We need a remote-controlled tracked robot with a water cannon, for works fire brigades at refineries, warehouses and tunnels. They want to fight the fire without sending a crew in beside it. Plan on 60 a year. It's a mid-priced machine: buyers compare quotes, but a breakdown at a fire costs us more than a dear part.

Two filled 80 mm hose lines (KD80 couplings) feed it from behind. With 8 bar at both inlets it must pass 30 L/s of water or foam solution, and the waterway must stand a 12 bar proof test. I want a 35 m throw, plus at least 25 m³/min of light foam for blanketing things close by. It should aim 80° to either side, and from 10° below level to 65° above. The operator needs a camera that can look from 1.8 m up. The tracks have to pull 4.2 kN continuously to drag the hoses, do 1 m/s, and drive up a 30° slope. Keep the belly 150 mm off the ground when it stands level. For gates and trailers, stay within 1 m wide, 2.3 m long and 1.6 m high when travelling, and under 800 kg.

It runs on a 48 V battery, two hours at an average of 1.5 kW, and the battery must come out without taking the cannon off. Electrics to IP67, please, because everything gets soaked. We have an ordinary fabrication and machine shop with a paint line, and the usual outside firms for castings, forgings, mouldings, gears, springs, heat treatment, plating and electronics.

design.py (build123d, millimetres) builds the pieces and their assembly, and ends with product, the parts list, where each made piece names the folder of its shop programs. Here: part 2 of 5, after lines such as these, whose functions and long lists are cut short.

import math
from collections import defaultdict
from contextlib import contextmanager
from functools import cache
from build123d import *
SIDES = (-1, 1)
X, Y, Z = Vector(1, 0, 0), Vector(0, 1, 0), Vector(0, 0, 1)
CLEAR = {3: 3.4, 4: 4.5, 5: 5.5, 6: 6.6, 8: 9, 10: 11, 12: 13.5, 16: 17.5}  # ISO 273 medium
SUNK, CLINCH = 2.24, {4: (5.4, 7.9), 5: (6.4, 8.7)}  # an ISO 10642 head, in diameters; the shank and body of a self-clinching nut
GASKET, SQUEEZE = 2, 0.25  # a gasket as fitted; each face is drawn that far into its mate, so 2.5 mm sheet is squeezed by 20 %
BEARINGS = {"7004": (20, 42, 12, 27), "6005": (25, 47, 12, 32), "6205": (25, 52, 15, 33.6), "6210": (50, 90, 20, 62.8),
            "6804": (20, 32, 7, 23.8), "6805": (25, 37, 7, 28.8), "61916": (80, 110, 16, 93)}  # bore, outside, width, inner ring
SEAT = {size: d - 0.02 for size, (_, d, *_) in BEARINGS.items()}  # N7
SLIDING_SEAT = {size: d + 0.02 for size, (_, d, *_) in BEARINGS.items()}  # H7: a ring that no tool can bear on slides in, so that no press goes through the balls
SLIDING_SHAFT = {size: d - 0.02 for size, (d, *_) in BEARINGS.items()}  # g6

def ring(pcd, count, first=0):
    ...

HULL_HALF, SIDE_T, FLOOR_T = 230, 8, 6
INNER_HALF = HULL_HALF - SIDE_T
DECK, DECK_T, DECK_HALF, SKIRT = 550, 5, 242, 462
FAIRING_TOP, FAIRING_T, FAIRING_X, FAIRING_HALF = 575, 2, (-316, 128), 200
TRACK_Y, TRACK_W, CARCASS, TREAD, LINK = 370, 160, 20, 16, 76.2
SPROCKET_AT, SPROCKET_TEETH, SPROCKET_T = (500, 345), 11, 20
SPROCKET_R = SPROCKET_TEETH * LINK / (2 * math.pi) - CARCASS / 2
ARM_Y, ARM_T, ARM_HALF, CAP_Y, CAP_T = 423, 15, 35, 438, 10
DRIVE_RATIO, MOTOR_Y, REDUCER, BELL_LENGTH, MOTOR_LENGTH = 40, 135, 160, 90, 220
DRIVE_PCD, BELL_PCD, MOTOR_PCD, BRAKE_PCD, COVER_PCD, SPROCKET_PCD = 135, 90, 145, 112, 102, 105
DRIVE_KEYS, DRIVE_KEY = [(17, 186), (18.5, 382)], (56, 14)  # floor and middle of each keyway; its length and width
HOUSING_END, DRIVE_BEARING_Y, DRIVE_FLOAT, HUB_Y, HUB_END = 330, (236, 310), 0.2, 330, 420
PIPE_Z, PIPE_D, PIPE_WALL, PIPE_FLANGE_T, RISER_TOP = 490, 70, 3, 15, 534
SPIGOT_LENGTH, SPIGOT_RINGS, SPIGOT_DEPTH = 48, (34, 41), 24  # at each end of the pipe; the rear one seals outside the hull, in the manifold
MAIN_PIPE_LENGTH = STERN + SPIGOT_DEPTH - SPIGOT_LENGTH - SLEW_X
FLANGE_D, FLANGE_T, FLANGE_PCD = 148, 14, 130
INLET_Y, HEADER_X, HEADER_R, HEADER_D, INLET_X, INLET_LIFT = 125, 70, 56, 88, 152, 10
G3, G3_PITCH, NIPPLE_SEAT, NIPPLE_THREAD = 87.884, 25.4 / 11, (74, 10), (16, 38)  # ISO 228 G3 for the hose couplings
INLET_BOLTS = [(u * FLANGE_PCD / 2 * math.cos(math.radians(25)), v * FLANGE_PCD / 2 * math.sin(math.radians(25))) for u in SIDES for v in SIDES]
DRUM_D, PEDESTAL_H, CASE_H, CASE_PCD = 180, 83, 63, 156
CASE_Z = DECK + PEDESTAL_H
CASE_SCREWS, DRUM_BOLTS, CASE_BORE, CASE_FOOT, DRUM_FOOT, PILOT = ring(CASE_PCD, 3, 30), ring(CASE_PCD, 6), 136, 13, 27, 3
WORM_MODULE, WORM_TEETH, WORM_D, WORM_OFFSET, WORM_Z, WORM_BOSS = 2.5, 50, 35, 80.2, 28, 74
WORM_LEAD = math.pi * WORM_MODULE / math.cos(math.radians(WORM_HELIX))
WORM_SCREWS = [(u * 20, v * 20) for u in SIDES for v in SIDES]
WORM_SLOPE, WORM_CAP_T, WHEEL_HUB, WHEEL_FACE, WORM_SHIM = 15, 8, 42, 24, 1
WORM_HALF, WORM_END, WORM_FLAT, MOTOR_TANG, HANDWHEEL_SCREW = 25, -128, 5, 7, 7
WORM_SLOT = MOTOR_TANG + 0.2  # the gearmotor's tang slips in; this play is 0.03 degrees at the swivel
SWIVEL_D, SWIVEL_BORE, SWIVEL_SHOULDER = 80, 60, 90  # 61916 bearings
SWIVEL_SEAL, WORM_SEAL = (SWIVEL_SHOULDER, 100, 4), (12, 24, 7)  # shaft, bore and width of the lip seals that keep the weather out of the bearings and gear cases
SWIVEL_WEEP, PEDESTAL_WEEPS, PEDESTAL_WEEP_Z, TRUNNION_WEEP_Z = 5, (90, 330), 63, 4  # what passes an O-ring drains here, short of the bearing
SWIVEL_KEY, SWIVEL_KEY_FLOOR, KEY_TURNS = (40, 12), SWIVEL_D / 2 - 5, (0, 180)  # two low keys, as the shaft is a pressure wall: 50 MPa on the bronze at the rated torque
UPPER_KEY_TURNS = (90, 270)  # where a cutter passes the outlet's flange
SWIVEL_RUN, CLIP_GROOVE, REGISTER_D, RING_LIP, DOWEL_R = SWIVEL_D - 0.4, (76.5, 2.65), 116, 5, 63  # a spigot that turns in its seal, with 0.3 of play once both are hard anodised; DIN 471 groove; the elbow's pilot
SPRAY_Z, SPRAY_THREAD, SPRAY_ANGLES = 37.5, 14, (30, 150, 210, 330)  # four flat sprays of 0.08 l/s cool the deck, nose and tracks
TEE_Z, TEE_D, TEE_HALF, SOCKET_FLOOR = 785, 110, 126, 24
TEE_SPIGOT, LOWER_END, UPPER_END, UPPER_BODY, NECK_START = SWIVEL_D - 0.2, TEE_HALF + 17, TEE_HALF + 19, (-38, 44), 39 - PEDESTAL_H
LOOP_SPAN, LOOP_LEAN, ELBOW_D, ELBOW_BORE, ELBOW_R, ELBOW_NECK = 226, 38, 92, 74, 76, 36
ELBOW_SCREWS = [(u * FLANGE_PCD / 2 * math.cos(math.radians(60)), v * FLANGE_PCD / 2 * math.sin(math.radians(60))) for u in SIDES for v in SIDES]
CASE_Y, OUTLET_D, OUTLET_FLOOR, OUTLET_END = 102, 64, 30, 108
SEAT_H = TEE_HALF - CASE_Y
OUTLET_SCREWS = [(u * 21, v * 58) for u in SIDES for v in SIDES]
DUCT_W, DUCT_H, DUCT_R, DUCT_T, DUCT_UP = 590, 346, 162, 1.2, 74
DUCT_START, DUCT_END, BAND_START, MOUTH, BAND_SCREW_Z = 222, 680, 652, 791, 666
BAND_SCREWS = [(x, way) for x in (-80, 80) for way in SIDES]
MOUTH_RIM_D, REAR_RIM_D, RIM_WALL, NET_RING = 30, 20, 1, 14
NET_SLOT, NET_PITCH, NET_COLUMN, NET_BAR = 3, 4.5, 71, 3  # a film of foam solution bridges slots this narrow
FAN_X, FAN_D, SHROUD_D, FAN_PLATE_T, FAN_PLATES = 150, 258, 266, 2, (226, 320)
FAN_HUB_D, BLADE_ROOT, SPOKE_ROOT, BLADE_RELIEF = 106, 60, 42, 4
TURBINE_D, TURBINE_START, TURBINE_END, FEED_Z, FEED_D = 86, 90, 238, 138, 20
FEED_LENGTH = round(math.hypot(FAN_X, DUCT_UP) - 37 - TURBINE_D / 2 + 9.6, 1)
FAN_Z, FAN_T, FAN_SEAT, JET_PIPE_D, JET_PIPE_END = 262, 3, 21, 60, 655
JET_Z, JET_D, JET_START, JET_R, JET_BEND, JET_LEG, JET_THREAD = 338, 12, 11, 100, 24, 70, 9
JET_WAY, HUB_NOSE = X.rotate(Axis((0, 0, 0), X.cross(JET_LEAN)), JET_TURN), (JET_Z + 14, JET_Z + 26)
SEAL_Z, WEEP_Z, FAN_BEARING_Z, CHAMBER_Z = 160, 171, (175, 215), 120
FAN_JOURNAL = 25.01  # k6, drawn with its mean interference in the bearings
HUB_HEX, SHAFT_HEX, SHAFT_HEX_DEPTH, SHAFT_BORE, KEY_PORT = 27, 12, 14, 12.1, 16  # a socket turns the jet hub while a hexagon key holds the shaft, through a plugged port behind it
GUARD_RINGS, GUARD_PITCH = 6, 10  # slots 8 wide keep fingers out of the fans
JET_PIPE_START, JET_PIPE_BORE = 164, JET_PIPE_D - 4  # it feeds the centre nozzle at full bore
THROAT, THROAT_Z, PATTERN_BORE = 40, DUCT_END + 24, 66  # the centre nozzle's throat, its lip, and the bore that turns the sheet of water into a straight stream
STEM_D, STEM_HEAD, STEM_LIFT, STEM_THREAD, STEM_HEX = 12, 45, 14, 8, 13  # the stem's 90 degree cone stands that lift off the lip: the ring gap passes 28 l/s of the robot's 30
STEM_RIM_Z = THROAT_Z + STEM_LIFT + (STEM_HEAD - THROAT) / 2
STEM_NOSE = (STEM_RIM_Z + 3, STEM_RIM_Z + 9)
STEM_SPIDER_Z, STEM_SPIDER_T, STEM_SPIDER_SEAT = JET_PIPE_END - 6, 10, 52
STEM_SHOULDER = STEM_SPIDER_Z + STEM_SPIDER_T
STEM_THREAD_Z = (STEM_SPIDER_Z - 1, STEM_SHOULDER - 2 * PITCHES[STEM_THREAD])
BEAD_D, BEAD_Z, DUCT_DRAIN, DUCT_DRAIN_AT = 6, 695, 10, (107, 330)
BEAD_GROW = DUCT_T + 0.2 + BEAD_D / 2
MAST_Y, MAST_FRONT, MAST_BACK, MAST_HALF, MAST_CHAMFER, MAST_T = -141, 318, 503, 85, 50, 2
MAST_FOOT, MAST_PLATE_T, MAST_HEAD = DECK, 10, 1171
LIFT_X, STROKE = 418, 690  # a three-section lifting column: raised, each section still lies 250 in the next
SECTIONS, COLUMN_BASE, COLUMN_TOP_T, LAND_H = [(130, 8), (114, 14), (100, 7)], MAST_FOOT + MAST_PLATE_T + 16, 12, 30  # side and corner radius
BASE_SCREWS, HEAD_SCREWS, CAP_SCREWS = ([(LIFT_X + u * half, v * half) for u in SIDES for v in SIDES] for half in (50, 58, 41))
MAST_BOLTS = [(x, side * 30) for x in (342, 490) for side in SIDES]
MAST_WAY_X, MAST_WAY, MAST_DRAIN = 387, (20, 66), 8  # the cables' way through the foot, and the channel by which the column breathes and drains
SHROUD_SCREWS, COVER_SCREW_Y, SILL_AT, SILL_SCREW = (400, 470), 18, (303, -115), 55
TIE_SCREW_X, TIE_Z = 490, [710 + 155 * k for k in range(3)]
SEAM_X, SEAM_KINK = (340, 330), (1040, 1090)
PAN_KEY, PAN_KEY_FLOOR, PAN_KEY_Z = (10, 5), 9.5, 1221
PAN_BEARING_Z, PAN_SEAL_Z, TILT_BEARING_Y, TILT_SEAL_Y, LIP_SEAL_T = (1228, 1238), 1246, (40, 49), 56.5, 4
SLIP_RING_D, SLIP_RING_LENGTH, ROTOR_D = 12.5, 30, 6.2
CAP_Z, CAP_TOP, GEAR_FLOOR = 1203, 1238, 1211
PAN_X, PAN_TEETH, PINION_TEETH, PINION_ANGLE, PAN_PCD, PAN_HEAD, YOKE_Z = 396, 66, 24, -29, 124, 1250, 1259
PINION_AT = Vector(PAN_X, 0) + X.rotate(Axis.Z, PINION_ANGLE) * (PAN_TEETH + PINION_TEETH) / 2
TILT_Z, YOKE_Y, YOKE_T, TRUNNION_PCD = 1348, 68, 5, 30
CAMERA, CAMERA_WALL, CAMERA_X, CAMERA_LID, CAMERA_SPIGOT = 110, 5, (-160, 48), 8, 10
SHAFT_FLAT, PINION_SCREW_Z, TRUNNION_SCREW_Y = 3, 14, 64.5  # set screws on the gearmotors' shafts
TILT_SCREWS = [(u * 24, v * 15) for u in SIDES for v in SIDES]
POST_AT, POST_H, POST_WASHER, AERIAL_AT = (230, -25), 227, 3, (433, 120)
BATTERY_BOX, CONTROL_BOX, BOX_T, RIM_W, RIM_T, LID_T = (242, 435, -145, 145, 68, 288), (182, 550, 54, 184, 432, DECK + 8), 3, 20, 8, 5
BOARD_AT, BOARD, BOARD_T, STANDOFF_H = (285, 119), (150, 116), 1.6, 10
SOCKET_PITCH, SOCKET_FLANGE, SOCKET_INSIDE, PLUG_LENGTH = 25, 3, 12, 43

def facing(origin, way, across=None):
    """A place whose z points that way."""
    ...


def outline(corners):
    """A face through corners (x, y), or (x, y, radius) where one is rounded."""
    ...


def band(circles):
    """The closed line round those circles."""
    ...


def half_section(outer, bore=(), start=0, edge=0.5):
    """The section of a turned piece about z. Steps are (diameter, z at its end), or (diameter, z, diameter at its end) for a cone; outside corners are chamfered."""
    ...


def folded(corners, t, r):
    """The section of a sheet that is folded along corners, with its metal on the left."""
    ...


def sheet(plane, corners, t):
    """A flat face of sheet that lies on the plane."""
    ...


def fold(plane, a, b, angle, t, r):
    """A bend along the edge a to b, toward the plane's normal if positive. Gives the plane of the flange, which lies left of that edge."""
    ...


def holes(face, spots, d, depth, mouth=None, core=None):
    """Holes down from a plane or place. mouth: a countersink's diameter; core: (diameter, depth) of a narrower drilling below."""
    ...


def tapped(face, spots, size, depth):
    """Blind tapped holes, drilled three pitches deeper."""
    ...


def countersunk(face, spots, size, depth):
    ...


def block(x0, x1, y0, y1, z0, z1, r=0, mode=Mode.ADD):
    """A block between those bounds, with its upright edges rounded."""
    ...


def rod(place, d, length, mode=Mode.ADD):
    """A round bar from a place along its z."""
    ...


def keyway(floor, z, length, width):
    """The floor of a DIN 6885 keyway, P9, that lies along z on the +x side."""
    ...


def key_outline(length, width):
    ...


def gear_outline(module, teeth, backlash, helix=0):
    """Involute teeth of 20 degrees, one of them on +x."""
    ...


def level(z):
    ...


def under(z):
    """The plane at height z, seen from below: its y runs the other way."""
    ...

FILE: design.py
def cap(d, crown):
    with BuildPart() as part:
        revolve(half_section([(d, CAP_T - 3), (crown, CAP_T)], [(CLEAR[12], CAP_T)], edge=1 if crown else 0), Axis.Z)
        countersunk(level(CAP_T), [(0, 0)], 12, CAP_T)
    return part.part


@cache
def make_hub_cap():
    return cap(120, 92)


@cache
def make_pivot_cap():
    return cap(95, 87)


@cache
def make_roller_cap():
    return cap(68, 54)


# Track drives

@cache
def make_bearing_housing():
    with BuildPart() as part:
        revolve(half_section([(100, HULL_HALF), (160, HULL_HALF + 14), (114, HOUSING_END)], [(78, DRIVE_BEARING_Y[0] - DRIVE_FLOAT), (SLIDING_SEAT["6210"], HOUSING_END)], INNER_HALF - 4, 1), Axis.Z)
        holes(level(HULL_HALF + 14), ring(DRIVE_PCD, 6), CLEAR[10], 14)
        tapped(level(HOUSING_END), ring(COVER_PCD, 6, 30), 5, 14)
    return part.part


@cache
def make_bearing_cover():  # seat for a DIN 3760 seal 60 x 80 x 8
    with BuildPart() as part:
        revolve(half_section([(114, HOUSING_END + 14)], [(80, HOUSING_END + 11), (64, HOUSING_END + 14)], HOUSING_END), Axis.Z)
        holes(level(HOUSING_END + 14), ring(COVER_PCD, 6, 30), CLEAR[5], 14)
    return part.part


@cache
def make_drive_shaft():  # DIN 6885 keyways 14 x 9
    with BuildPart() as part:
        revolve(half_section([(44.95, INNER_HALF + 4), (50, DRIVE_BEARING_Y[0] + 20), (60, DRIVE_BEARING_Y[1]), (50, HUB_Y), (47.95, HUB_END - 1)], (), 150, 1), Axis.Z)
        for floor, z in DRIVE_KEYS:
            extrude(keyway(floor, z, *DRIVE_KEY), 20, dir=X, mode=Mode.SUBTRACT)
        tapped(level(HUB_END - 1), [(0, 0)], 12, 24)
    return part.part


@cache
def make_sprocket_hub():
    seat = TRACK_Y + SPROCKET_T / 2
    with BuildPart() as part:
        revolve(half_section([(60, seat - 28), (75, seat), (130, seat + 14), (76, HUB_END)], [(48, HUB_END)], HUB_Y, 1), Axis.Z)
        block(0, 27.8, -7, 7, HUB_Y, HUB_END, mode=Mode.SUBTRACT)
        holes(level(seat + 14), ring(SPROCKET_PCD, 6, 30), CLEAR[10], 14)
    return part.part


@cache
def make_sprocket():
    with BuildPart() as part:
        with BuildSketch(level(TRACK_Y - SPROCKET_T / 2)) as sketch:
            Circle(SPROCKET_R)
            with PolarLocations(SPROCKET_R, SPROCKET_TEETH):
                add(outline([(-4, -19), (19, -9, 5), (19, 9, 5), (-4, 19)]))
            fillet([v for v in sketch.vertices() if abs(math.hypot(v.X, v.Y) - SPROCKET_R) < 0.01], 1.5)
            Circle(75.4 / 2, mode=Mode.SUBTRACT)
            with Locations(*ring(SPROCKET_PCD, 6, 30)):
                Circle(5, mode=Mode.SUBTRACT)
            with PolarLocations(91, SPROCKET_TEETH):
                Circle(15, mode=Mode.SUBTRACT)
        extrude(amount=SPROCKET_T)
    return part.part


@cache
def make_bell_housing():
    with BuildPart() as part:
        revolve(half_section([(118, BELL_LENGTH - 20), (162, BELL_LENGTH)], [(68, BELL_LENGTH - 12), (110, BELL_LENGTH)], edge=1), Axis.Z)
        holes(level(BELL_LENGTH - 12), ring(BELL_PCD, 4), CLEAR[8], BELL_LENGTH - 12)
        holes(level(BELL_LENGTH), ring(MOTOR_PCD, 4, 45), 8, 20)
    return part.part


# Water pipe and inlet manifold

def mitred(length):
    with BuildPart() as part:
        revolve(half_section([(PIPE_D, length)], [(PIPE_D - 2 * PIPE_WALL, length)], -PIPE_D, 0), Axis.Z)
        split(bisect_by=Plane((0, 0, 0), Y, (-1, 0, 1)))
    return part.part


@cache
def make_main_pipe():
    return mitred(MAIN_PIPE_LENGTH)


@cache
def make_riser():
    return mitred(RISER_TOP - PIPE_Z)


@cache
def make_riser_spigot():  # grooves for two O-rings 65 x 3; the short land behind its relieved neck lets it lean by a degree
    land = PIPE_D - 0.3
    grooves = [step for z in SPIGOT_RINGS for step in ((land, z - 2), (65.2, z + 2))]
    with BuildPart() as part:
        revolve(half_section([(land, 16), (PIPE_D - 2.5, 29), *grooves, (land, SPIGOT_LENGTH)], [(58, SPIGOT_LENGTH)], edge=0.5), Axis.Z)
    return part.part


@cache
def make_pipe_flange():
    with BuildPart() as part:
        with BuildSketch():
            RectangleRounded(160, 84, 16)
            Circle(PIPE_D / 2 - 0.05, mode=Mode.SUBTRACT)
            with Locations(*INLET_BOLTS):
                Circle(CLEAR[8] / 2, mode=Mode.SUBTRACT)
        extrude(amount=PIPE_FLANGE_T)
    return part.part


def return_bend(half, start, reach, radius, d):
    """A round bar in the xy plane that leaves (-half, start), crosses at y = reach and comes back to (half, start)."""
    with BuildPart() as part:
        with BuildLine():
            FilletPolyline((-half, start), (-half, reach), (half, reach), (half, start), radius=radius)
        with BuildSketch(Plane((-half, start, 0), X, Y)):
            Circle(d / 2)
        sweep()
    return part.part


def cast_flange(place, neck, stock):
    """A flange whose back tapers, for draft, and blends into its neck."""
    section = outline([(0, -stock), (FLANGE_D / 2, -stock), (FLANGE_D / 2, FLANGE_T, 3), (neck / 2 + 1, FLANGE_T + 3, 5), (neck / 2 - 1, FLANGE_T + 14), (0, FLANGE_T + 14)])
    add(Solid.revolve(Plane.XZ * section, 360, Axis.Z).moved(place))


def manifold_body(stock=0):
    with BuildPart() as part:
        add(return_bend(INLET_Y, INLET_X + stock, HEADER_X, HEADER_R, HEADER_D))
        rod(facing((0, 0, 0), Y), 80, HEADER_X)
        cast_flange(facing((0, 0, 0), Y), 80, stock)
    return part.part


def manifold_room(stock=0):
    with BuildPart() as part:
        add(return_bend(INLET_Y, INLET_X + stock, HEADER_X, HEADER_R, 68))
        rod(facing((0, -stock, 0), Y), 62, HEADER_X + stock)
    return part.part


@cache
def make_inlet_manifold():
    with BuildPart() as part:
        add(manifold_body())
        add(manifold_room(), mode=Mode.SUBTRACT)
        holes(facing((0, INLET_X, 0), Y), [(side * INLET_Y, 0) for side in SIDES], *NIPPLE_SEAT)
        holes(facing((0, 0, 0), -Y), [(0, 0)], PIPE_D, SPIGOT_DEPTH + 1, mouth=PIPE_D + 2)
        holes(facing((0, 0, 0), -Y), INLET_BOLTS, 8, FLANGE_T + 4)
        holes(facing((0, HEADER_X, -HEADER_D / 2), -Z), [(0, 0)], 12, 11)  # the drain, M12 x 1.5
    return part.part


@cache
def make_inlet_nipple():
    (seat, depth), (start, end) = NIPPLE_SEAT, NIPPLE_THREAD
    with BuildPart() as part:
        revolve(half_section([(seat - 0.2, 0), (HEADER_D + 2, start - 5), (84, start), (G3, end)], [(64, end)], 1 - depth), Axis.Z)
    return part.part


# Monitor: two hollow swivels on 61916 bearings, each turned by a 50:1 worm

def spray_ports():
    """Tapped M8 x 1, into the waterway."""
    return [facing(Vector(*ring(DRUM_D, 1, angle)[0], SPRAY_Z), X.rotate(Axis.Z, angle), Z) for angle in SPRAY_ANGLES]


def weep_hole(d, angle, z):
    """From an outside of that diameter into the room between a swivel's O-ring and its bearing."""
    way = X.rotate(Axis.Z, angle)
    holes(facing(way * (d / 2) + Z * z, way, Z), [(0, 0)], SWIVEL_WEEP, (d - SWIVEL_SHOULDER) / 2)


@cache
def make_pedestal():
    with BuildPart() as part:
        revolve(half_section([(200, 31), (DRUM_D, 34), (DRUM_D - 6, 41), (DRUM_D, PEDESTAL_H), (CASE_BORE - 0.05, PEDESTAL_H + PILOT)],
                             [(PIPE_D, 36), (SWIVEL_D, 60), (100, PEDESTAL_H - 16), (SLIDING_SEAT["61916"], PEDESTAL_H + PILOT)], edge=1), Axis.Z)
        holes(level(PEDESTAL_H), DRUM_BOLTS, CLEAR[8], PEDESTAL_H)
        holes(level(PEDESTAL_H), DRUM_BOLTS, 15, PEDESTAL_H - DRUM_FOOT)
        tapped(level(PEDESTAL_H), CASE_SCREWS, 8, 22)
        for port in spray_ports():
            holes(port, [(0, 0)], 8, SPRAY_THREAD, core=(7, (DRUM_D - PIPE_D) / 2 + 1))
        for angle in PEDESTAL_WEEPS:
            weep_hole(DRUM_D, angle, PEDESTAL_WEEP_Z)
    return part.part


def case_outline():
    with BuildSketch() as sketch:
        Circle(DRUM_D / 2)
        with Locations((0, WORM_OFFSET + 28)):
            RectangleRounded(2 * WORM_BOSS, 80, 3, align=(Align.CENTER, Align.MAX))
        fillet([v for v in sketch.vertices() if 40 < v.Y < 60], 12)
    return sketch.face()


@cache
def make_gear_case():
    with BuildPart() as part:
        extrude(case_outline(), CASE_H, dir=Z)
        for d, depth in ((CASE_BORE, WHEEL_HUB), (SEAT["61916"], WHEEL_HUB + 16), (SWIVEL_SEAL[1], CASE_H)):
            holes(under(0), [(0, 0)], d, depth)
        holes(level(CASE_H), CASE_SCREWS, CLEAR[8], CASE_H)
        holes(level(CASE_H), CASE_SCREWS, 14, CASE_H - CASE_FOOT)
        for way in (X, -X):
            end = facing(way * WORM_BOSS + Vector(0, WORM_OFFSET, WORM_Z), way)
            holes(end, [(0, 0)], SEAT["7004"], WORM_BOSS)
            tapped(end, WORM_SCREWS, 5, 15)
    return part.part


def worm_slot():
    return Plane((0, 0, WORM_BOSS + 12), Z, X) * key_outline(23, WORM_SLOT)


@cache
def make_worm():  # its thread is hardened and polished; 7004 seats; the slot takes the gearmotor's tang
    half, root, tip = WORM_HALF, WORM_D / 2 - 1.25 * WORM_MODULE, WORM_D / 2 + WORM_MODULE
    gap = lambda r: WORM_LEAD / 4 + (r - WORM_D / 2) * math.tan(math.radians(20))
    section = Plane.XZ * outline([(root, -gap(root)), (tip + 0.5, -gap(tip + 0.5)), (tip + 0.5, gap(tip + 0.5)), (root, gap(root))])
    turn = Solid.sweep(section, Wire([Edge.make_helix(WORM_LEAD, WORM_LEAD, WORM_D / 2)]), is_frenet=True)
    with BuildPart() as part:
        revolve(half_section([(WORM_SEAL[0], -WORM_BOSS), (20, 12 + WORM_SHIM - WORM_BOSS), (26, -half), (2 * tip, half), (26, WORM_BOSS - 12), (20, WORM_BOSS + 12)], (), WORM_END), Axis.Z)
        for k in range(-4, 4):
            add(turn.moved(Pos(0, 0, k * WORM_LEAD)), mode=Mode.SUBTRACT)
        extrude(worm_slot(), 11, both=True, mode=Mode.SUBTRACT)
        block(WORM_FLAT, 7, -6, 6, WORM_END, WORM_END + 16, mode=Mode.SUBTRACT)
    return part.part


@cache
def make_worm_cap():
    with BuildPart() as part:
        block(-27, 27, -26, 26, 0, WORM_CAP_T, 5)
        holes(level(WORM_CAP_T), [(0, 0)], WORM_SEAL[1], WORM_CAP_T)
        holes(level(WORM_CAP_T), WORM_SCREWS, CLEAR[5], WORM_CAP_T)
    return part.part


def swivel_end(z, d=SWIVEL_RUN):
    """The steps of a spigot that starts at z: a lead-in, and a groove for an O-ring 75 x 3."""
    return [(d, z + 6), (75.2, z + 10)]


def swivel_keyways(z, turns=KEY_TURNS):
    for turn in turns:
        extrude(Rot(0, 0, turn) * keyway(SWIVEL_KEY_FLOOR, z, *SWIVEL_KEY), 20, dir=X.rotate(Axis.Z, turn), mode=Mode.SUBTRACT)


@cache
def make_slew_neck():  # from the underside of the gear case; DIN 471 groove; its seats are turned once it is welded to the tee
    start, top = NECK_START, TEE_Z - SOCKET_FLOOR - CASE_Z
    with BuildPart() as part:
        revolve(half_section([*swivel_end(start), (SWIVEL_RUN, -16 - CLIP_GROOVE[1]), (CLIP_GROOVE[0], -16), (SWIVEL_D, WHEEL_HUB + 16), (SWIVEL_SHOULDER, top)], [(SWIVEL_BORE, top)], start, 1), Axis.Z)
        swivel_keyways(WHEEL_HUB / 2)
    return part.part


@cache
def make_lower_tee():  # its flanges are faced and drilled once the neck is welded on
    end, flange, spigot = LOWER_END, TEE_HALF - FLANGE_T, TEE_SPIGOT
    with BuildPart() as part:
        revolve(half_section([*swivel_end(-end, spigot), (spigot, -TEE_HALF), (FLANGE_D, -flange), (ELBOW_D, -56), (TEE_D, 56), (ELBOW_D, flange), (FLANGE_D, TEE_HALF),
                              (spigot, end - 10), (75.2, end - 6), (spigot, end)], [(SWIVEL_BORE, end)], -end, 1), Axis.Z)
        holes(facing((TEE_D / 2, 0, 0), X), [(0, 0)], SWIVEL_SHOULDER + 0.2, TEE_D / 2 - SOCKET_FLOOR)
        holes(facing((TEE_D / 2, 0, 0), X), [(0, 0)], SWIVEL_BORE - 2, TEE_D / 2)
        for face in (level(TEE_HALF), level(-flange)):
            holes(face * Rot(0, 0, -LOOP_LEAN), ELBOW_SCREWS, CLEAR[8], FLANGE_T)
            holes(face * Rot(0, 0, -LOOP_LEAN), [(DOWEL_R, 0)], 6, FLANGE_T)
    return part.part


def elbow_body(stock=0):
    with BuildPart() as part:
        add(return_bend(LOOP_SPAN / 2, 0, ELBOW_NECK + ELBOW_R, ELBOW_R, ELBOW_D))
        for side in SIDES:
            cast_flange(facing((side * LOOP_SPAN / 2, 0, 0), Y), ELBOW_D, stock)
    return part.part


def elbow_room(stock=0):
    return return_bend(LOOP_SPAN / 2, -stock, ELBOW_NECK + ELBOW_R, ELBOW_R, ELBOW_BORE)


@cache
def make_monitor_elbow():
    with BuildPart() as part:
        add(elbow_body())
        add(elbow_room(), mode=Mode.SUBTRACT)
        for side in SIDES:
            end = facing((side * LOOP_SPAN / 2, 0, 0), -Y)
            holes(end, [(0, 0)], SWIVEL_D, ELBOW_NECK - 1, mouth=SWIVEL_D + 2)
            holes(end, ELBOW_SCREWS, 8, FLANGE_T + 4)
        holes(facing((LOOP_SPAN / 2, 0, 0), -Y), [(0, 0)], REGISTER_D, PILOT + 0.5)
        holes(facing((LOOP_SPAN / 2, PILOT + 0.5, 0), -Y), [(0, 0)], SWIVEL_D, 2, mouth=SWIVEL_D + 2)
        holes(facing((-LOOP_SPAN / 2, 0, 0), -Y), [(-DOWEL_R, 0)], 6, FLANGE_T + 4)
    return part.part


@cache
def make_upper_tee():  # the gear case lies at -z; a circlip at each end ties the elbows together against the water's 4 kN; its seats are turned in line once the neck is welded on
    end, body, clip, (groove, width) = UPPER_END, 104, CASE_Y + 16, CLIP_GROOVE
    with BuildPart() as part:
        revolve(half_section([*swivel_end(-end), (SWIVEL_RUN, -clip - width), (groove, -clip), (SWIVEL_D, WHEEL_HUB + 16 - CASE_Y), (SWIVEL_SHOULDER, UPPER_BODY[0]), (body, UPPER_BODY[1]), (SWIVEL_SHOULDER, CASE_Y),
                              (SWIVEL_D, clip), (groove, clip + width), (SWIVEL_RUN, end - 10), (75.2, end - 6), (SWIVEL_RUN, end)], [(SWIVEL_BORE - 4, end)], -end, 1), Axis.Z)
        holes(facing((body / 2, 0, 0), X), [(0, 0)], OUTLET_D + 0.2, body / 2 - OUTLET_FLOOR)
        holes(facing((body / 2, 0, 0), X), [(0, 0)], 50, body / 2)
        swivel_keyways(WHEEL_HUB / 2 - CASE_Y, UPPER_KEY_TURNS)
    return part.part

def trunnion_seat(side, outside, bore):
    """A 61916 seat that is centred on an elbow by its pilot, and screwed to it. Its weep hole points down."""
    top = outside[-1][1]
    revolve(half_section([(REGISTER_D - 0.1, 0), *outside], bore, -PILOT, 1), Axis.Z)
    holes(level(top), ELBOW_SCREWS, CLEAR[8], top)
    holes(level(top), ELBOW_SCREWS, 15, top - SEAT_H + 9)
    weep_hole(outside[0][0], 180 - side * LOOP_LEAN, TRUNNION_WEEP_Z)


@cache
def make_trunnion_ring():  # its lip hooks behind the bearing
    with BuildPart() as part:
        trunnion_seat(-1, [(FLANGE_D + 6, SEAT_H + RING_LIP)], [(SEAT["61916"], SEAT_H), (SWIVEL_SEAL[1], SEAT_H + RING_LIP)])
    return part.part


@cache
def make_case_lid():
    with BuildPart() as part:
        trunnion_seat(1, [(DRUM_D, SEAT_H), (CASE_BORE - 0.05, SEAT_H + PILOT)], [(100, SEAT_H - 16), (SLIDING_SEAT["61916"], SEAT_H + PILOT)])
        holes(level(SEAT_H) * Rot(0, 0, 90 + WORM_SLOPE - LOOP_LEAN), CASE_SCREWS, 8, SEAT_H)
    return part.part


@cache
def make_outlet_neck():
    with BuildPart() as part:
        revolve(half_section([(OUTLET_D, OUTLET_END - 12), (140, OUTLET_END), (55.8, OUTLET_END + 8)], [(50, OUTLET_END + 8)], OUTLET_FLOOR), Axis.Z)
        holes(level(OUTLET_END), OUTLET_SCREWS, CLEAR[8], 12)
    return part.part


# Barrel: twin reaction turbines blow through a net that their sprays wet; the pipe between them feeds a water and foam nozzle, which throws the main stream

@cache
def make_outlet_gasket():
    start, end = OUTLET_END - SQUEEZE, OUTLET_END + GASKET + SQUEEZE
    with BuildPart() as part:
        revolve(half_section([(140, end)], [(56.5, end)], start, 0), Axis.Z)
        holes(level(end), OUTLET_SCREWS, CLEAR[8], end - start)
    return part.part


@cache
def make_barrel_flange():
    start, front = OUTLET_END + GASKET, JET_PIPE_START
    with BuildPart() as part:
        revolve(half_section([(140, start + 10), (74, front + 8)], [(JET_PIPE_BORE, front), (JET_PIPE_D + 0.2, front + 8)], start), Axis.Z)
        holes(level(start + 10), OUTLET_SCREWS, 8, 10)
        for side in SIDES:
            port = facing(feed_way(side) * 37 + Z * FEED_Z, feed_way(side), Z)
            holes(port, [(0, 0)], FEED_D + 0.2, 14)
    return part.part


def feed_way(side):
    return Vector(side * FAN_X, DUCT_UP).normalized()


@cache
def make_jet_pipe():  # a pressure pipe, TIG welded all round at both ends
    with BuildPart() as part:
        revolve(half_section([(JET_PIPE_D, JET_PIPE_END)], [(JET_PIPE_BORE, JET_PIPE_END)], JET_PIPE_START, 0), Axis.Z)
    return part.part


@cache
def make_pipe_end():  # the centre nozzle's body: a seat for the spider, and a cone that leads to the throat; M48 x 2
    with BuildPart() as part:
        revolve(half_section([(JET_PIPE_BORE - 0.3, JET_PIPE_END), (66, DUCT_END), (45, DUCT_END + 5), (48, THROAT_Z)],
                             [(STEM_SPIDER_SEAT, STEM_SHOULDER), (STEM_SPIDER_SEAT - 4, DUCT_END - 5, THROAT), (THROAT, THROAT_Z)], STEM_SPIDER_Z), Axis.Z)
    return part.part


@cache
def make_stem_spider():  # the water pulls it on to the shoulder of its seat
    hub, spoke = 18, 6
    with BuildPart() as part:
        with BuildSketch(level(STEM_SPIDER_Z)) as sketch:
            Circle(hub / 2)
            with PolarLocations(STEM_SPIDER_SEAT / 4, 3):
                Rectangle(STEM_SPIDER_SEAT / 2, spoke)
            fillet([v for v in sketch.vertices() if math.hypot(v.X, v.Y) < hub], 3)
            Circle(STEM_SPIDER_SEAT / 2 - 0.2, mode=Mode.INTERSECT)
            Circle(STEM_THREAD / 2, mode=Mode.SUBTRACT)
        extrude(amount=STEM_SPIDER_T)
    return part.part


@cache
def make_nozzle_stem():  # its shoulder sets the gap; nozzle and net come off over its head
    cone = STEM_RIM_Z - (STEM_HEAD - STEM_D) / 2
    with BuildPart() as part:
        revolve(half_section([(STEM_THREAD, STEM_THREAD_Z[1]), (STEM_THREAD - 2, STEM_SHOULDER), (STEM_D, cone), (STEM_D, STEM_RIM_Z, STEM_HEAD), (STEM_HEAD, STEM_NOSE[0])], (), STEM_THREAD_Z[0]), Axis.Z)
        hexagon(STEM_HEX, *STEM_NOSE)
    return part.part


@cache
def make_nozzle():  # the sheet from the stem's cone runs along its bore, and leaves at the edge of the bell as a hollow stream that draws in air
    start = DUCT_END + DUCT_T
    with BuildPart() as part:
        revolve(half_section([(84, start + 30), (84, start + 52, 110), (110, start + 100)], (), start, 1), Axis.Z)
        revolve(half_section([(50, start + 1, 48), (48, THROAT_Z), (48, THROAT_Z + 9, PATTERN_BORE), (PATTERN_BORE, start + 72), (PATTERN_BORE, start + 100, 98)], (), start, 0), Axis.Z, mode=Mode.SUBTRACT)
    return part.part


def duct_section(grow, start):
    return outline([(u * (DUCT_W / 2 + grow), DUCT_UP + v * (DUCT_H / 2 + grow), DUCT_R + grow) for u, v in ((-1, -1), (1, -1), (1, 1), (-1, 1))]).moved(Pos(0, 0, start))


def duct_half(grow, start, end, hole, drains=()):
    """The +x half of a shell; the two halves are butt welded along the top and the bottom."""
    w, h = DUCT_W / 2 + grow, DUCT_H / 2 + grow
    with BuildPart() as part:
        extrude(level(start) * folded([(0.05, -h), (w, -h), (w, h), (0.05, h)], DUCT_T, DUCT_R + grow - DUCT_T), end - start, dir=Z)
        for way in (Y, -Y):
            for (x, z), d in (((BAND_SCREWS[-1][0], BAND_SCREW_Z), hole), *drains):
                holes(facing(Vector(x, 0, z) + way * h, way), [(0, 0)], d, DUCT_T)
    return part.part


@cache
def make_duct_half():  # what runs back drains ahead of the baffle
    return duct_half(0, DUCT_START, DUCT_END, CLINCH[5][0], [(DUCT_DRAIN_AT, DUCT_DRAIN)])


@cache
def make_band_half():
    return duct_half(DUCT_T + 0.2, BAND_START, MOUTH, CLEAR[5])


def rim(grow, d, tube=True):
    """The upper half of a hoop of tube or wire that follows the shell."""
    w, h = DUCT_W / 2 + grow, DUCT_H / 2 + grow
    with BuildPart() as part:
        with BuildLine():
            FilletPolyline((w, 0.05), (w, h), (-w, h), (-w, 0.05), radius=DUCT_R + grow)
        with BuildSketch(Plane.XZ.offset(-0.05)), Locations((w, 0)):
            Circle(d / 2)
            if tube:
                Circle(d / 2 - RIM_WALL, mode=Mode.SUBTRACT)
        sweep()
    return part.part


@cache
def make_mouth_rim():
    return rim(DUCT_T / 2 + 0.2, MOUTH_RIM_D)


@cache
def make_rear_rim():
    return rim(-DUCT_T / 2, REAR_RIM_D)


@cache
def make_band_bead():
    return rim(BEAD_GROW, BEAD_D, tube=False)


def fan_plate(spokes):
    with BuildPart() as part:
        with BuildSketch():
            add(duct_section(-DUCT_T - 0.2, 0))
            Circle(JET_PIPE_D / 2 + 0.2, mode=Mode.SUBTRACT)
            with Locations(*[(side * FAN_X, DUCT_UP) for side in SIDES]):
                Circle(SHROUD_D / 2 - 2, mode=Mode.SUBTRACT)
                if spokes:
                    for k in range(1, GUARD_RINGS + 2):
                        Circle(SHROUD_D / 2 - GUARD_PITCH * k)
                        if k <= GUARD_RINGS:
                            Circle(SHROUD_D / 2 - GUARD_PITCH * k - FAN_PLATE_T, mode=Mode.SUBTRACT)
                    for angle in (30, 90, 150):
                        Rectangle(SHROUD_D, 14, rotation=angle)
                    Circle(TURBINE_D / 2 + 0.2, mode=Mode.SUBTRACT)
        extrude(amount=FAN_PLATE_T)
    return part.part


@cache
def make_spider_plate():
    return fan_plate(True)


@cache
def make_baffle_plate():
    return fan_plate(False)


@cache
def make_fan_shroud():
    with BuildPart() as part:
        revolve(half_section([(SHROUD_D + 2 * DUCT_T, FAN_PLATES[1])], [(SHROUD_D, FAN_PLATES[1])], FAN_PLATES[0] + FAN_PLATE_T, 0), Axis.Z, 359.9)
    return part.part


@cache
def make_turbine_housing():  # seats for a seal 25 x 40 x 7, two 6005 bearings, a DIN 472 circlip and a seal 25 x 47 x 7
    seat = SLIDING_SEAT["6005"]
    with BuildPart() as part:
        revolve(half_section([(TURBINE_D - 24, TURBINE_START + 5, TURBINE_D - 8), (TURBINE_D - 8, TURBINE_START + 14, TURBINE_D), (TURBINE_D, TURBINE_END)],
                             [(0, CHAMBER_Z), (34, SEAL_Z), (40, SEAL_Z + 7), (seat, 227), (49.5, 228.9), (seat, TURBINE_END)], TURBINE_START), Axis.Z)
        holes(under(TURBINE_START), [(0, 0)], KEY_PORT, CHAMBER_Z - TURBINE_START)  # M16 x 1.5
        holes(facing((TURBINE_D / 2, 0, FEED_Z), X), [(0, 0)], FEED_D + 0.2, TURBINE_D / 2 - 10)
        holes(facing((TURBINE_D / 2, 0, WEEP_Z), X), [(0, 0)], 4, TURBINE_D / 2 - 10)  # what passes the seal drains here, short of the bearings
    return part.part


@cache
def make_seal_backing():  # takes the water's push on the seal to the bearing's outer ring, and leads its leakage to the weep hole
    with BuildPart() as part:
        revolve(half_section([(46.8, WEEP_Z - 2), (43, WEEP_Z + 2), (46.8, 175)], [(26, WEEP_Z - 2), (38, 175)], SEAL_Z + 7, 0.3), Axis.Z)
        for x, y in ring(43, 4):
            holes(facing((x, y, WEEP_Z), (x, y, 0), Z), [(0, 0)], 3, 4)
    return part.part


@cache
def make_fan_spacer():  # carries that push on from one outer ring to the other, past the balls
    rear, front = FAN_BEARING_Z
    with BuildPart() as part:
        revolve(half_section([(46.8, front)], [(41, front)], rear + BEARINGS["6005"][2], 0.3), Axis.Z)
    return part.part


@cache
def make_feed_tube():
    with BuildPart() as part:
        revolve(half_section([(FEED_D, FEED_LENGTH)], [(FEED_D - 4, FEED_LENGTH)], edge=0), Axis.Z)
    return part.part


@cache
def make_fan_shaft():  # hardened and ground under the seal's lip; a seat for the fan, and M20 x 1.5 for the jet hub
    with BuildPart() as part:
        revolve(half_section([(FAN_JOURNAL, FAN_BEARING_Z[0] + BEARINGS["6005"][2]), (31, FAN_BEARING_Z[1]), (FAN_JOURNAL, FAN_Z), (FAN_SEAT - 0.02, FAN_Z + FAN_T - 0.3), (17.6, FAN_Z + 6), (20, FAN_Z + 24)], [(SHAFT_BORE, FAN_Z + 24)], SEAL_Z - 8, 0.3), Axis.Z)
        hexagon(SHAFT_HEX, SEAL_Z - 8, SEAL_Z - 8 + SHAFT_HEX_DEPTH, Mode.SUBTRACT)
    return part.part


@cache
def make_fan():  # six blades, each a spoke with a flap folded to 35 degrees
    t, hub, root, tip = FAN_T, FAN_HUB_D / 2, BLADE_ROOT, FAN_D / 2 - 12
    with BuildPart() as part:
        rod(Location(), FAN_HUB_D, t)
        for k in range(6):
            spoke = Plane.XY.rotated((0, 0, 60 * k))
            sheet(spoke, [(20, -SPOKE_ROOT), (tip + 8, -18, 4), (tip + 8, -6, 4), (tip, -6), (tip, 0), (root, 0), (root, -BLADE_RELIEF, 3), (hub, -BLADE_RELIEF, 3), (hub, 0), (20, 0)], t)
            sheet(fold(spoke, (root, 0), (tip, 0), 35, t, 4), [(0, 0), (tip - root, 0), (tip - root - 4, 58, 10), (22, 42, 10), (0, 16)], t)
        holes(level(t), [(0, 0)], FAN_SEAT, t)
    return part.part


@cache
def make_jet_hub():
    start = FAN_Z + FAN_T
    with BuildPart() as part:
        revolve(half_section([(40, HUB_NOSE[0])], [(20, start + 25), (18.5, JET_Z + 8), (0, HUB_NOSE[0])], start), Axis.Z)
        hexagon(HUB_HEX, *HUB_NOSE)
        for k in range(4):
            way = X.rotate(Axis.Z, 90 * k)
            holes(facing(way * 20 + Z * JET_Z, way, Z), [(0, 0)], JET_D + 0.1, 14)
    return part.part


def jet_tip():
    return facing(X * JET_R + JET_WAY * JET_LEG, JET_WAY)


@cache
def make_jet_arm():  # its spray leaves forward and against the turn; M12 x 1 for the nozzle
    with BuildPart() as part:
        with BuildLine():
            FilletPolyline((JET_START, 0, 0), (JET_R, 0, 0), jet_tip().position, radius=JET_BEND)
        with BuildSketch(Plane.YZ.offset(JET_START)):
            Circle(JET_D / 2)
            Circle(JET_D / 2 - 2, mode=Mode.SUBTRACT)
        sweep()
    return part.part


def net_slots():
    """(x from, x to, y) of each slot; they keep clear of the ring and the nozzle."""
    corner, hub = DUCT_R - NET_RING, 46
    rows = int((DUCT_H / 2 - NET_RING - NET_SLOT) / NET_PITCH)
    for row in range(-rows, rows + 1):
        y, far = DUCT_UP + row * NET_PITCH, max(abs(row) * NET_PITCH + NET_SLOT / 2 - (DUCT_H / 2 - DUCT_R), 0)
        outer = DUCT_W / 2 - DUCT_R + math.sqrt(corner**2 - far**2)
        inner = math.sqrt(max(hub**2 - max(abs(y) - NET_SLOT / 2, 0) ** 2, 0))
        for column in range(4):
            start, end = max(column * NET_COLUMN + NET_BAR / 2, round(inner)), min((column + 1) * NET_COLUMN - NET_BAR / 2, round(outer))
            if end - start > 8:
                yield from ((start, end, y), (-end, -start, y))


@cache
def make_foam_net():
    slots = [Wire.make_polygon([(x, y + v * NET_SLOT / 2) for x, v in ((a, -1), (b, -1), (b, 1), (a, 1))]) for a, b, y in net_slots()]
    with BuildPart() as part:
        extrude(level(DUCT_END) * Face(duct_section(-0.1, 0).outer_wire(), [Wire.make_circle(24.3), *slots]), DUCT_T, dir=Z, clean=False)
    return part.part


@cache
def make_net_ring():  # welded in the band: it holds the net's rim down on the duct's end
    with BuildPart() as part:
        with BuildSketch(level(DUCT_END + DUCT_T)):
            add(duct_section(0.1, 0))
            add(duct_section(-NET_RING, 0), mode=Mode.SUBTRACT)
        extrude(amount=FAN_PLATE_T)
    return part.part


# Mast: its pieces are drawn about y = 0

def mast_plan(inset, r=3):
    slant = inset * math.tan(math.radians(22.5))
    half = [(MAST_FRONT + inset, MAST_CHAMFER - MAST_HALF + slant), (MAST_FRONT + MAST_CHAMFER + slant, inset - MAST_HALF), (MAST_BACK - inset, inset - MAST_HALF)]
    return outline([(x, y, r) for x, y in half + [(x, -y) for x, y in half[::-1]]])


def column_block(side, r, z0, z1, mode=Mode.ADD):
    block(LIFT_X - side / 2, LIFT_X + side / 2, -side / 2, side / 2, z0, z1, r, mode)


def mast_way(z0, z1, short=0):
    (length, width), x = MAST_WAY, MAST_WAY_X
    block(x - length / 2, x + length / 2, -width / 2, width / 2 - short, z0, z1, 6, Mode.SUBTRACT)


def mast_plate(z):
    """The shroud and the cover are screwed to its edge."""
    middle = z + MAST_PLATE_T / 2
    extrude(level(z) * mast_plan(MAST_T + 0.1), MAST_PLATE_T, dir=Z)
    for side in SIDES:
        tapped(facing((0, side * (MAST_HALF - MAST_T - 0.1), middle), Y * side), [(x, 0) for x in SHROUD_SCREWS], 5, 10)
    tapped(facing((MAST_FRONT + MAST_T + 0.1, 0, middle), -X), [(side * COVER_SCREW_Y, 0) for side in SIDES], 5, 10)


@cache
def make_mast_foot():
    top = MAST_FOOT + MAST_PLATE_T
    with BuildPart() as part:
        mast_plate(MAST_FOOT)
        mast_way(MAST_FOOT, top)
        block(MAST_WAY_X, MAST_BACK, -MAST_DRAIN / 2, MAST_DRAIN / 2, MAST_FOOT, top, mode=Mode.SUBTRACT)
        holes(level(top), MAST_BOLTS, 8, MAST_PLATE_T)
        countersunk(under(MAST_FOOT), BASE_SCREWS, 8, MAST_PLATE_T)
    return part.part


@cache
def make_mast_head():
    (side, r), top = SECTIONS[1], MAST_HEAD + MAST_PLATE_T
    with BuildPart() as part:
        mast_plate(MAST_HEAD)
        column_block(side + 1.6, r + 0.8, MAST_HEAD, top, Mode.SUBTRACT)
        holes(level(top), HEAD_SCREWS, CLEAR[5], MAST_PLATE_T)
    return part.part


@cache
def make_shroud_tie():  # joins the two shrouds behind the column
    half = MAST_HALF - MAST_T - 0.1
    with BuildPart() as part:
        block(LIFT_X + SECTIONS[0][0] / 2 + 0.5, MAST_BACK - MAST_T - 0.1, -half, half, -MAST_PLATE_T / 2, MAST_PLATE_T / 2, 3)
        for side in SIDES:
            tapped(facing((TIE_SCREW_X, side * half, 0), Y * side), [(0, 0)], 5, 10)
    return part.part


def seam(reach, gap):
    """The kinked edge between the shroud and the front cover, as (height over the deck, width of the flange)."""
    low, high = (reach(x) - gap for x in SEAM_X)
    return [(CAP_Z - 2 - DECK - 0.5, high), (SEAM_KINK[1] - DECK, high), (SEAM_KINK[0] - DECK, low), (0, low)]


@cache
def make_right_shroud():  # the two meet at the back
    foot, height, r = DECK + 0.5, CAP_Z - 2 - DECK - 0.5, 2
    back, corner = Plane((MAST_BACK, 0, foot), Z, -X), (r + MAST_T) * math.tan(math.radians(22.5))
    half, depth = MAST_HALF - r - MAST_T, MAST_BACK - MAST_FRONT - MAST_CHAMFER - r - MAST_T - corner
    with BuildPart() as part:
        sheet(back, [(0, MAST_DRAIN / 2), (MAST_DRAIN, MAST_DRAIN / 2), (MAST_DRAIN, 0.1), (height, 0.1), (height, half), (0, half)], MAST_T)
        flank = fold(back, (0, half), (height, half), 90, MAST_T, r)
        sheet(flank, [(0, 0), (height, 0), (height, depth), (0, depth)], MAST_T)
        facet = fold(flank, (0, depth), (height, depth), 45, MAST_T, r)
        sheet(facet, [(0, 0), (height, 0), *seam(lambda x: (MAST_FRONT + MAST_CHAMFER - x) * math.sqrt(2) - corner, 0.3)], MAST_T)
        for k in range(3):
            extrude(flank * Pos(height - 62 - 42 * k, 36) * Rot(0, 0, -45) * key_outline(44, 7), MAST_T, dir=flank.z_dir, mode=Mode.SUBTRACT)
        holes(flank.offset(MAST_T), [(z + MAST_PLATE_T / 2 - foot, MAST_BACK - r - MAST_T - x) for x in SHROUD_SCREWS for z in (MAST_FOOT, MAST_HEAD)], CLEAR[5], MAST_T)
        holes(flank.offset(MAST_T), [(z - foot, MAST_BACK - r - MAST_T - TIE_SCREW_X) for z in TIE_Z], CLEAR[5], MAST_T)
    return part.part


@cache
def make_left_shroud():
    return make_right_shroud().mirror(Plane.XZ)


@cache
def make_mast_cover():
    foot, height, r = DECK + 0.5, CAP_Z - 2 - DECK - 0.5, 2
    front, corner = Plane((MAST_FRONT, 0, foot), Z, X), (r + MAST_T) * math.tan(math.radians(22.5))
    half = MAST_HALF - MAST_CHAMFER - corner
    with BuildPart() as part:
        sheet(front, [(0, 0), (height, 0), (height, half), (0, half)], MAST_T)
        wing = fold(front, (0, half), (height, half), 45, MAST_T, r)
        sheet(wing, [(0, 0), (height, 0), *seam(lambda x: (x - MAST_FRONT) * math.sqrt(2) - corner, 0.3)], MAST_T)
        holes(front.offset(MAST_T), [(z + MAST_PLATE_T / 2 - foot, COVER_SCREW_Y) for z in (MAST_FOOT, MAST_HEAD)], CLEAR[5], MAST_T)
        mirror(about=Plane.XZ)
    return part.part


@cache
def make_mast_sill():
    with BuildPart() as part:
        block(-11, 11, -72, 72, 0, 20, 4)
        holes(level(20), [(0, side * SILL_SCREW) for side in SIDES], CLEAR[5], 20)
    return part.part


def gear_room():
    return Face(band([(PAN_X, 0, 37), (PINION_AT.X, PINION_AT.Y, 19)]))


@cache
def make_mast_cap():
    floor = GEAR_FLOOR - CAP_Z
    with BuildPart() as part:
        extrude(level(CAP_Z) * mast_plan(0, 4), CAP_TOP - CAP_Z, dir=Z)
        extrude(level(GEAR_FLOOR) * gear_room(), CAP_TOP - GEAR_FLOOR, dir=Z, mode=Mode.SUBTRACT)
        holes(level(GEAR_FLOOR), [(PAN_X, 0)], SLIP_RING_D + 0.1, floor)
        holes(level(GEAR_FLOOR), [tuple(PINION_AT)[:2]], 16, floor)
        countersunk(level(GEAR_FLOOR) * Pos(PINION_AT), ring(28, 4, 45), 3, floor)
        countersunk(level(CAP_TOP), CAP_SCREWS, 6, CAP_TOP - CAP_Z)
        tapped(level(CAP_TOP) * Pos(PAN_X, 0), ring(PAN_PCD, 4, 15), 4, 10)
    return part.part


@cache
def make_pan_base():  # seats for two 6805 bearings and a lip seal
    low, high = PAN_BEARING_Z
    with BuildPart() as part:
        revolve(half_section([(52, CAP_TOP - 3), (73.9, CAP_TOP), (140, CAP_TOP + 7), (110, PAN_HEAD)], [(SEAT["6805"], low + 7), (33, high), (SEAT["6805"], PAN_HEAD)], low), Axis.Z)
        countersunk(level(CAP_TOP + 7), ring(PAN_PCD, 4, 15), 4, 7)
    return part.part


@cache
def make_pan_spindle():  # it slides into its two 6805 bearings; DIN 471 groove and DIN 6885 keyway 5 x 5
    seat = SLIDING_SHAFT["6805"]
    with BuildPart() as part:
        revolve(half_section([(seat, GEAR_FLOOR + 2.7), (23.9, GEAR_FLOOR + 4), (seat, PAN_BEARING_Z[1] + 7), (28, PAN_HEAD + 1), (76, YOKE_Z)], [(14, PAN_HEAD - 2), (14, YOKE_Z, 32)], GEAR_FLOOR + 1), Axis.Z)
        extrude(keyway(PAN_KEY_FLOOR, PAN_KEY_Z, *PAN_KEY), 5, dir=X, mode=Mode.SUBTRACT)
        holes(level(YOKE_Z), ring(56, 4, 45 - PINION_ANGLE), 5, 8)
    return part.part


@cache
def make_pan_spacer():  # between the inner rings; 0.1 shorter than the base's shoulder, so that the outer rings seat first
    length = PAN_BEARING_Z[1] - PAN_BEARING_Z[0] - BEARINGS["6805"][2] - 0.1
    with BuildPart() as part:
        revolve(half_section([(28.5, length)], [(25.2, length)], edge=0.3), Axis.Z)
    return part.part


@cache
def make_pan_gear():
    with BuildPart() as part:
        extrude(gear_outline(1, PAN_TEETH, 0.1), 10, dir=Z)
        rod(Location(), 28.5, 13)
        holes(level(13), [(0, 0)], 25.03, 13)
        block(0, 14.8, -PAN_KEY[1] / 2, PAN_KEY[1] / 2, 0, 13, mode=Mode.SUBTRACT)
    return part.part


@cache
def make_pan_pinion():
    with BuildPart() as part:
        extrude(gear_outline(1, PINION_TEETH, 0.1), 11, dir=Z)
        rod(Location(), 15, 17.5)
        holes(level(17.5), [(0, 0)], 8, 17.5)
        holes(facing((7.5, 0, PINION_SCREW_Z), X), [(0, 0)], 3, 7.5)
    return part.part


# Camera head: drawn about the tilt axis, which is y

@cache
def make_camera_yoke():
    foot, r = level(YOKE_Z - TILT_Z), 7
    rise = TILT_Z - YOKE_Z - YOKE_T - r
    with BuildPart() as part:
        sheet(foot, [(-36, -36, 20), (36, -36, 20), (36, YOKE_Y - r), (-36, YOKE_Y - r)], YOKE_T)
        upright = fold(foot, (-36, YOKE_Y - r), (36, YOKE_Y - r), 90, YOKE_T, r)
        sheet(upright, [(0, 0), (72, 0), (62, rise + 26, 22), (10, rise + 26, 22)], YOKE_T)
        extrude(foot * Pos(-22, 0) * key_outline(56, 10), YOKE_T, dir=Z, mode=Mode.SUBTRACT)  # the cable lies in it, under the camera's swing
        countersunk(foot.offset(YOKE_T), ring(56, 4, 45), 5, YOKE_T)
        holes(facing((0, YOKE_Y + YOKE_T, 0), Y), ring(TRUNNION_PCD, 4, 45), CLEAR[4], YOKE_T)
    return part.part


@cache
def make_tilt_trunnion():  # it slides into its two 6804 bearings; DIN 471 groove
    seat = SLIDING_SHAFT["6804"]
    with BuildPart() as part:
        revolve(half_section([(seat, 38.7), (19, 40), (seat, TILT_BEARING_Y[1] + 7), (24, TILT_SEAL_Y + LIP_SEAL_T + 0.5), (39, YOKE_Y)], [(8, YOKE_Y)], 36.5), Axis.Z)
        holes(facing((19.5, 0, TRUNNION_SCREW_Y), X), [(0, 0)], 4, 19.5)
        holes(level(YOKE_Y), ring(TRUNNION_PCD, 4, 45), 4, YOKE_Y - TILT_SEAL_Y - LIP_SEAL_T - 0.5)
    return part.part


@cache
def make_tilt_boss():  # seats for two 6804 bearings and a lip seal
    wall, end, (inner, outer) = CAMERA / 2 - CAMERA_WALL, TILT_SEAL_Y + LIP_SEAL_T, TILT_BEARING_Y
    with BuildPart() as part:
        revolve(half_section([(68, wall), (39.9, end)], [(SEAT["6804"], inner + 7), (28, outer), (SEAT["6804"], end)], 35), Axis.Z)
        holes(level(wall), TILT_SCREWS, CLEAR[4], 15)
    return part.part


def lid_screws(x):
    return [facing(Vector(x, 0, v * 25) + Y * (u * CAMERA / 2), Y * u) for u in SIDES for v in SIDES]


@cache
def make_camera_housing():
    with BuildPart() as part:
        with BuildSketch(Plane.YZ.offset(CAMERA_X[0])):
            RectangleRounded(CAMERA, CAMERA, 2 * CAMERA_WALL)
            RectangleRounded(CAMERA - 2 * CAMERA_WALL, CAMERA - 2 * CAMERA_WALL, CAMERA_WALL, mode=Mode.SUBTRACT)
        extrude(amount=CAMERA_X[1] - CAMERA_X[0])
        far = facing((0, CAMERA / 2, 0), Y)
        holes(far, [(0, 0)], 40, CAMERA_WALL)
        holes(far, [(-70, 25)], 12, CAMERA_WALL)
        countersunk(far, TILT_SCREWS, 4, CAMERA_WALL)
        for place in lid_screws(CAMERA_X[0] + 6) + lid_screws(CAMERA_X[1] - 6):
            countersunk(place, [(0, 0)], 4, CAMERA_WALL)
    return part.part


def camera_lid(window):
    half, plug = CAMERA / 2, CAMERA / 2 - CAMERA_WALL - 0.15
    with BuildPart() as part:
        block(-half, half, -half, half, 0, CAMERA_LID, 2 * CAMERA_WALL)
        block(-plug, plug, -plug, plug, -CAMERA_SPIGOT, 0, CAMERA_WALL + 0.5)
        for way in (X, -X):
            tapped(facing(way * plug - Z * 6, way), [(v * 25, 0) for v in SIDES], 4, 9)
        if window:
            holes(level(CAMERA_LID), [(0, 0)], 52, CAMERA_LID + CAMERA_SPIGOT)
            holes(level(CAMERA_LID), [(0, 0)], 62.4, 4)
            tapped(level(CAMERA_LID), ring(74, 4), 3, 7)
            countersunk(level(CAMERA_LID), ring(104, 4, 45), 4, CAMERA_LID + CAMERA_SPIGOT)
    return part.part


@cache
def make_camera_front():
    return camera_lid(True)


@cache
def make_camera_back():
    return camera_lid(False)


@cache
def make_lens_bezel():
    with BuildPart() as part:
        revolve(half_section([(86, 4)], [(56, 1), (56, 4, 62)]), Axis.Z)
        countersunk(level(4), ring(74, 4), 3, 4)
    return part.part


@cache
def make_sensor_post():  # M20 x 1.5 at both ends
    with BuildPart() as part:
        revolve(half_section([(20, -2.5), (17.6, 0), (44, 6), (28, POST_H - 8), (40, POST_H), (17.6, POST_H + 3), (20, POST_H + 14)], [(11, POST_H + 14)], -14 - POST_WASHER), Axis.Z)
    return part.part


# Standard parts

def hexagon(flats, z0, z1, mode=Mode.ADD):
    extrude(level(z0) * outline(ring(flats / math.cos(math.pi / 6), 6)), z1 - z0, dir=Z, mode=mode)


@cache
def make_cap_screw(d, length):  # ISO 4762
    head, key = {4: (7, 3), 5: (8.5, 4), 6: (10, 5), 8: (13, 6), 10: (16, 8)}[d]
    with BuildPart() as part:
        revolve(half_section([(d, 0), (head, d)], (), -length, 0), Axis.Z)
        hexagon(key, 0.45 * d, d, Mode.SUBTRACT)
    return part.part


@cache
def make_button_screw(d, length):  # ISO 7380
    head, key = {3: (5.7, 2), 4: (7.6, 2.5), 5: (9.5, 3), 6: (10.5, 4), 8: (14, 5)}[d]
    with BuildPart() as part:
        revolve(half_section([(d, 0), (head, 0.15 * d), (head, 0.55 * d, 0.9 * d)], (), -length, 0), Axis.Z)
        hexagon(key, 0.15 * d, d, Mode.SUBTRACT)
    return part.part


@cache
def make_sunk_screw(d, length):  # ISO 10642
    with BuildPart() as part:
        revolve(half_section([(d, (1 - SUNK) * d / 2), (d, 0, SUNK * d)], (), -length, 0), Axis.Z)
        hexagon({3: 2, 4: 2.5, 5: 3, 6: 4, 8: 5, 12: 8}[d], -0.4 * d, 0, Mode.SUBTRACT)
    return part.part


@cache
def make_hex_bolt(d, length):  # ISO 4017
    with BuildPart() as part:
        rod(Pos(0, 0, -length), d, length)
        hexagon(1.5 * d, 0, 0.625 * d)
    return part.part


@cache
def make_set_screw(d, length):  # ISO 4026
    with BuildPart() as part:
        rod(Pos(0, 0, -length), d, length)
        hexagon(d / 2, -0.6 * d, 0, Mode.SUBTRACT)
    return part.part


@cache
def make_nut(d, flats, h):
    with BuildPart() as part:
        hexagon(flats, 0, h)
        holes(level(h), [(0, 0)], d, h)
    return part.part


@cache
def make_clinch_nut(d):
    with BuildPart() as part:
        revolve(half_section([(CLINCH[d][0], 0), (CLINCH[d][1], 2)], [(d, 2)], -0.9, 0), Axis.Z)
    return part.part


@cache
def make_plain_ring(bore, d, h):
    """A washer, a bearing's ring, a shaft seal or a disc."""
    with BuildPart() as part:
        revolve(half_section([(d, h)], [(bore, h)], edge=0), Axis.Z)
    return part.part


@cache
def make_strip(length, width, t):
    with BuildPart() as part:
        Box(length, width, t, align=(Align.CENTER, Align.CENTER, Align.MIN))
    return part.part


def raceway(size, play=0):
    """The steps between a bearing's rings. Where only the balls keep a ring in its place, their row is drawn as a rib"""
    _, _, width, split = BEARINGS[size]
    row = [(split + 2 * play, width / 4 - play), (split + 6 + 2 * play, 3 * width / 4 + play)] if size in ("6005", "6210", "61916") else []
    return [*row, (split + 2 * play, width)]


@cache
def make_inner_ring(size):
    bore, _, width, _ = BEARINGS[size]
    with BuildPart() as part:
        revolve(half_section(raceway(size), [(bore, width)], edge=0), Axis.Z)
    return part.part


@cache
def make_outer_ring(size):
    _, d, width, _ = BEARINGS[size]
    with BuildPart() as part:
        revolve(half_section([(d, width)], raceway(size, 0.05), edge=0), Axis.Z)
    return part.part


@cache
def make_circlip(bore, d, t):
    with BuildPart() as part:
        revolve(half_section([(d, t)], [(bore, t)], edge=0), Axis.Z, 335)
    return part.part


@cache
def make_o_ring(bore, cord):
    with BuildPart() as part:
        Torus((bore + cord) / 2, cord / 2)
    return part.part


@cache
def make_key(width, height, length):  # DIN 6885 A
    with BuildPart() as part:
        extrude(key_outline(length - 0.2, width), height, dir=Z)
    return part.part


@cache
def make_gland(d, bore):
    with BuildPart() as part:
        revolve(half_section([(d, 0), (1.1 * d, d), (1.1 * d, 1.2 * d, 0.85 * d)], [(bore, 1.2 * d)], -9, 0), Axis.Z)
        with BuildSketch(level(0), level(0.5 * d)):
            RegularPolygon(0.6 * d, 6, major_radius=False)
            Circle(bore / 2, mode=Mode.SUBTRACT)
        extrude(amount=0.3 * d)
    return part.part


@cache
def make_socket():
    with BuildPart() as part:
        revolve(half_section([(16, 0), (19, SOCKET_FLANGE), (12, SOCKET_FLANGE + 9)], (), -SOCKET_INSIDE, 0), Axis.Z)
    return part.part


@cache
def make_plug():
    with BuildPart() as part:
        revolve(half_section([(15, 14), (13, 30), (13, PLUG_LENGTH, 10)], [(12, 10), (0, PLUG_LENGTH)], edge=0), Axis.Z)
    return part.part

@cache
def make_screwed_valve(d, length, flats, head, bore):
    """A valve, vent or spray nozzle that screws into a wall."""
    with BuildPart() as part:
        rod(Pos(0, 0, -length), d, length)
        hexagon(flats, 0, head)
        holes(under(-length), [(0, 0)], bore, length)
        holes(level(head), [(0, 0)], bore / 4, head / 2)
    return part.part


@cache
def make_spray_nozzle():
    with BuildPart() as part:
        hexagon(17, 1 - JET_THREAD, 8)
        revolve(half_section([(15, 14, 9)], (), 8, 0), Axis.Z)
        holes(under(1 - JET_THREAD), [(0, 0)], JET_D, JET_THREAD - 1, core=(8, JET_THREAD + 5))
        holes(level(14), [(0, 0)], 4.2, 14)
    return part.part


@cache
def make_grommet():
    with BuildPart() as part:
        revolve(half_section([(16, -FAIRING_T), (14, 0), (18, 2.5)], [(8.2, 2.5)], -FAIRING_T - 2.5), Axis.Z)
    return part.part


@cache
def make_standoff():
    with BuildPart() as part:
        hexagon(5.5, 0, STANDOFF_H)
        rod(Pos(0, 0, -BOX_T), 3, BOX_T)
        holes(level(STANDOFF_H), [(0, 0)], 3, 7)
    return part.part
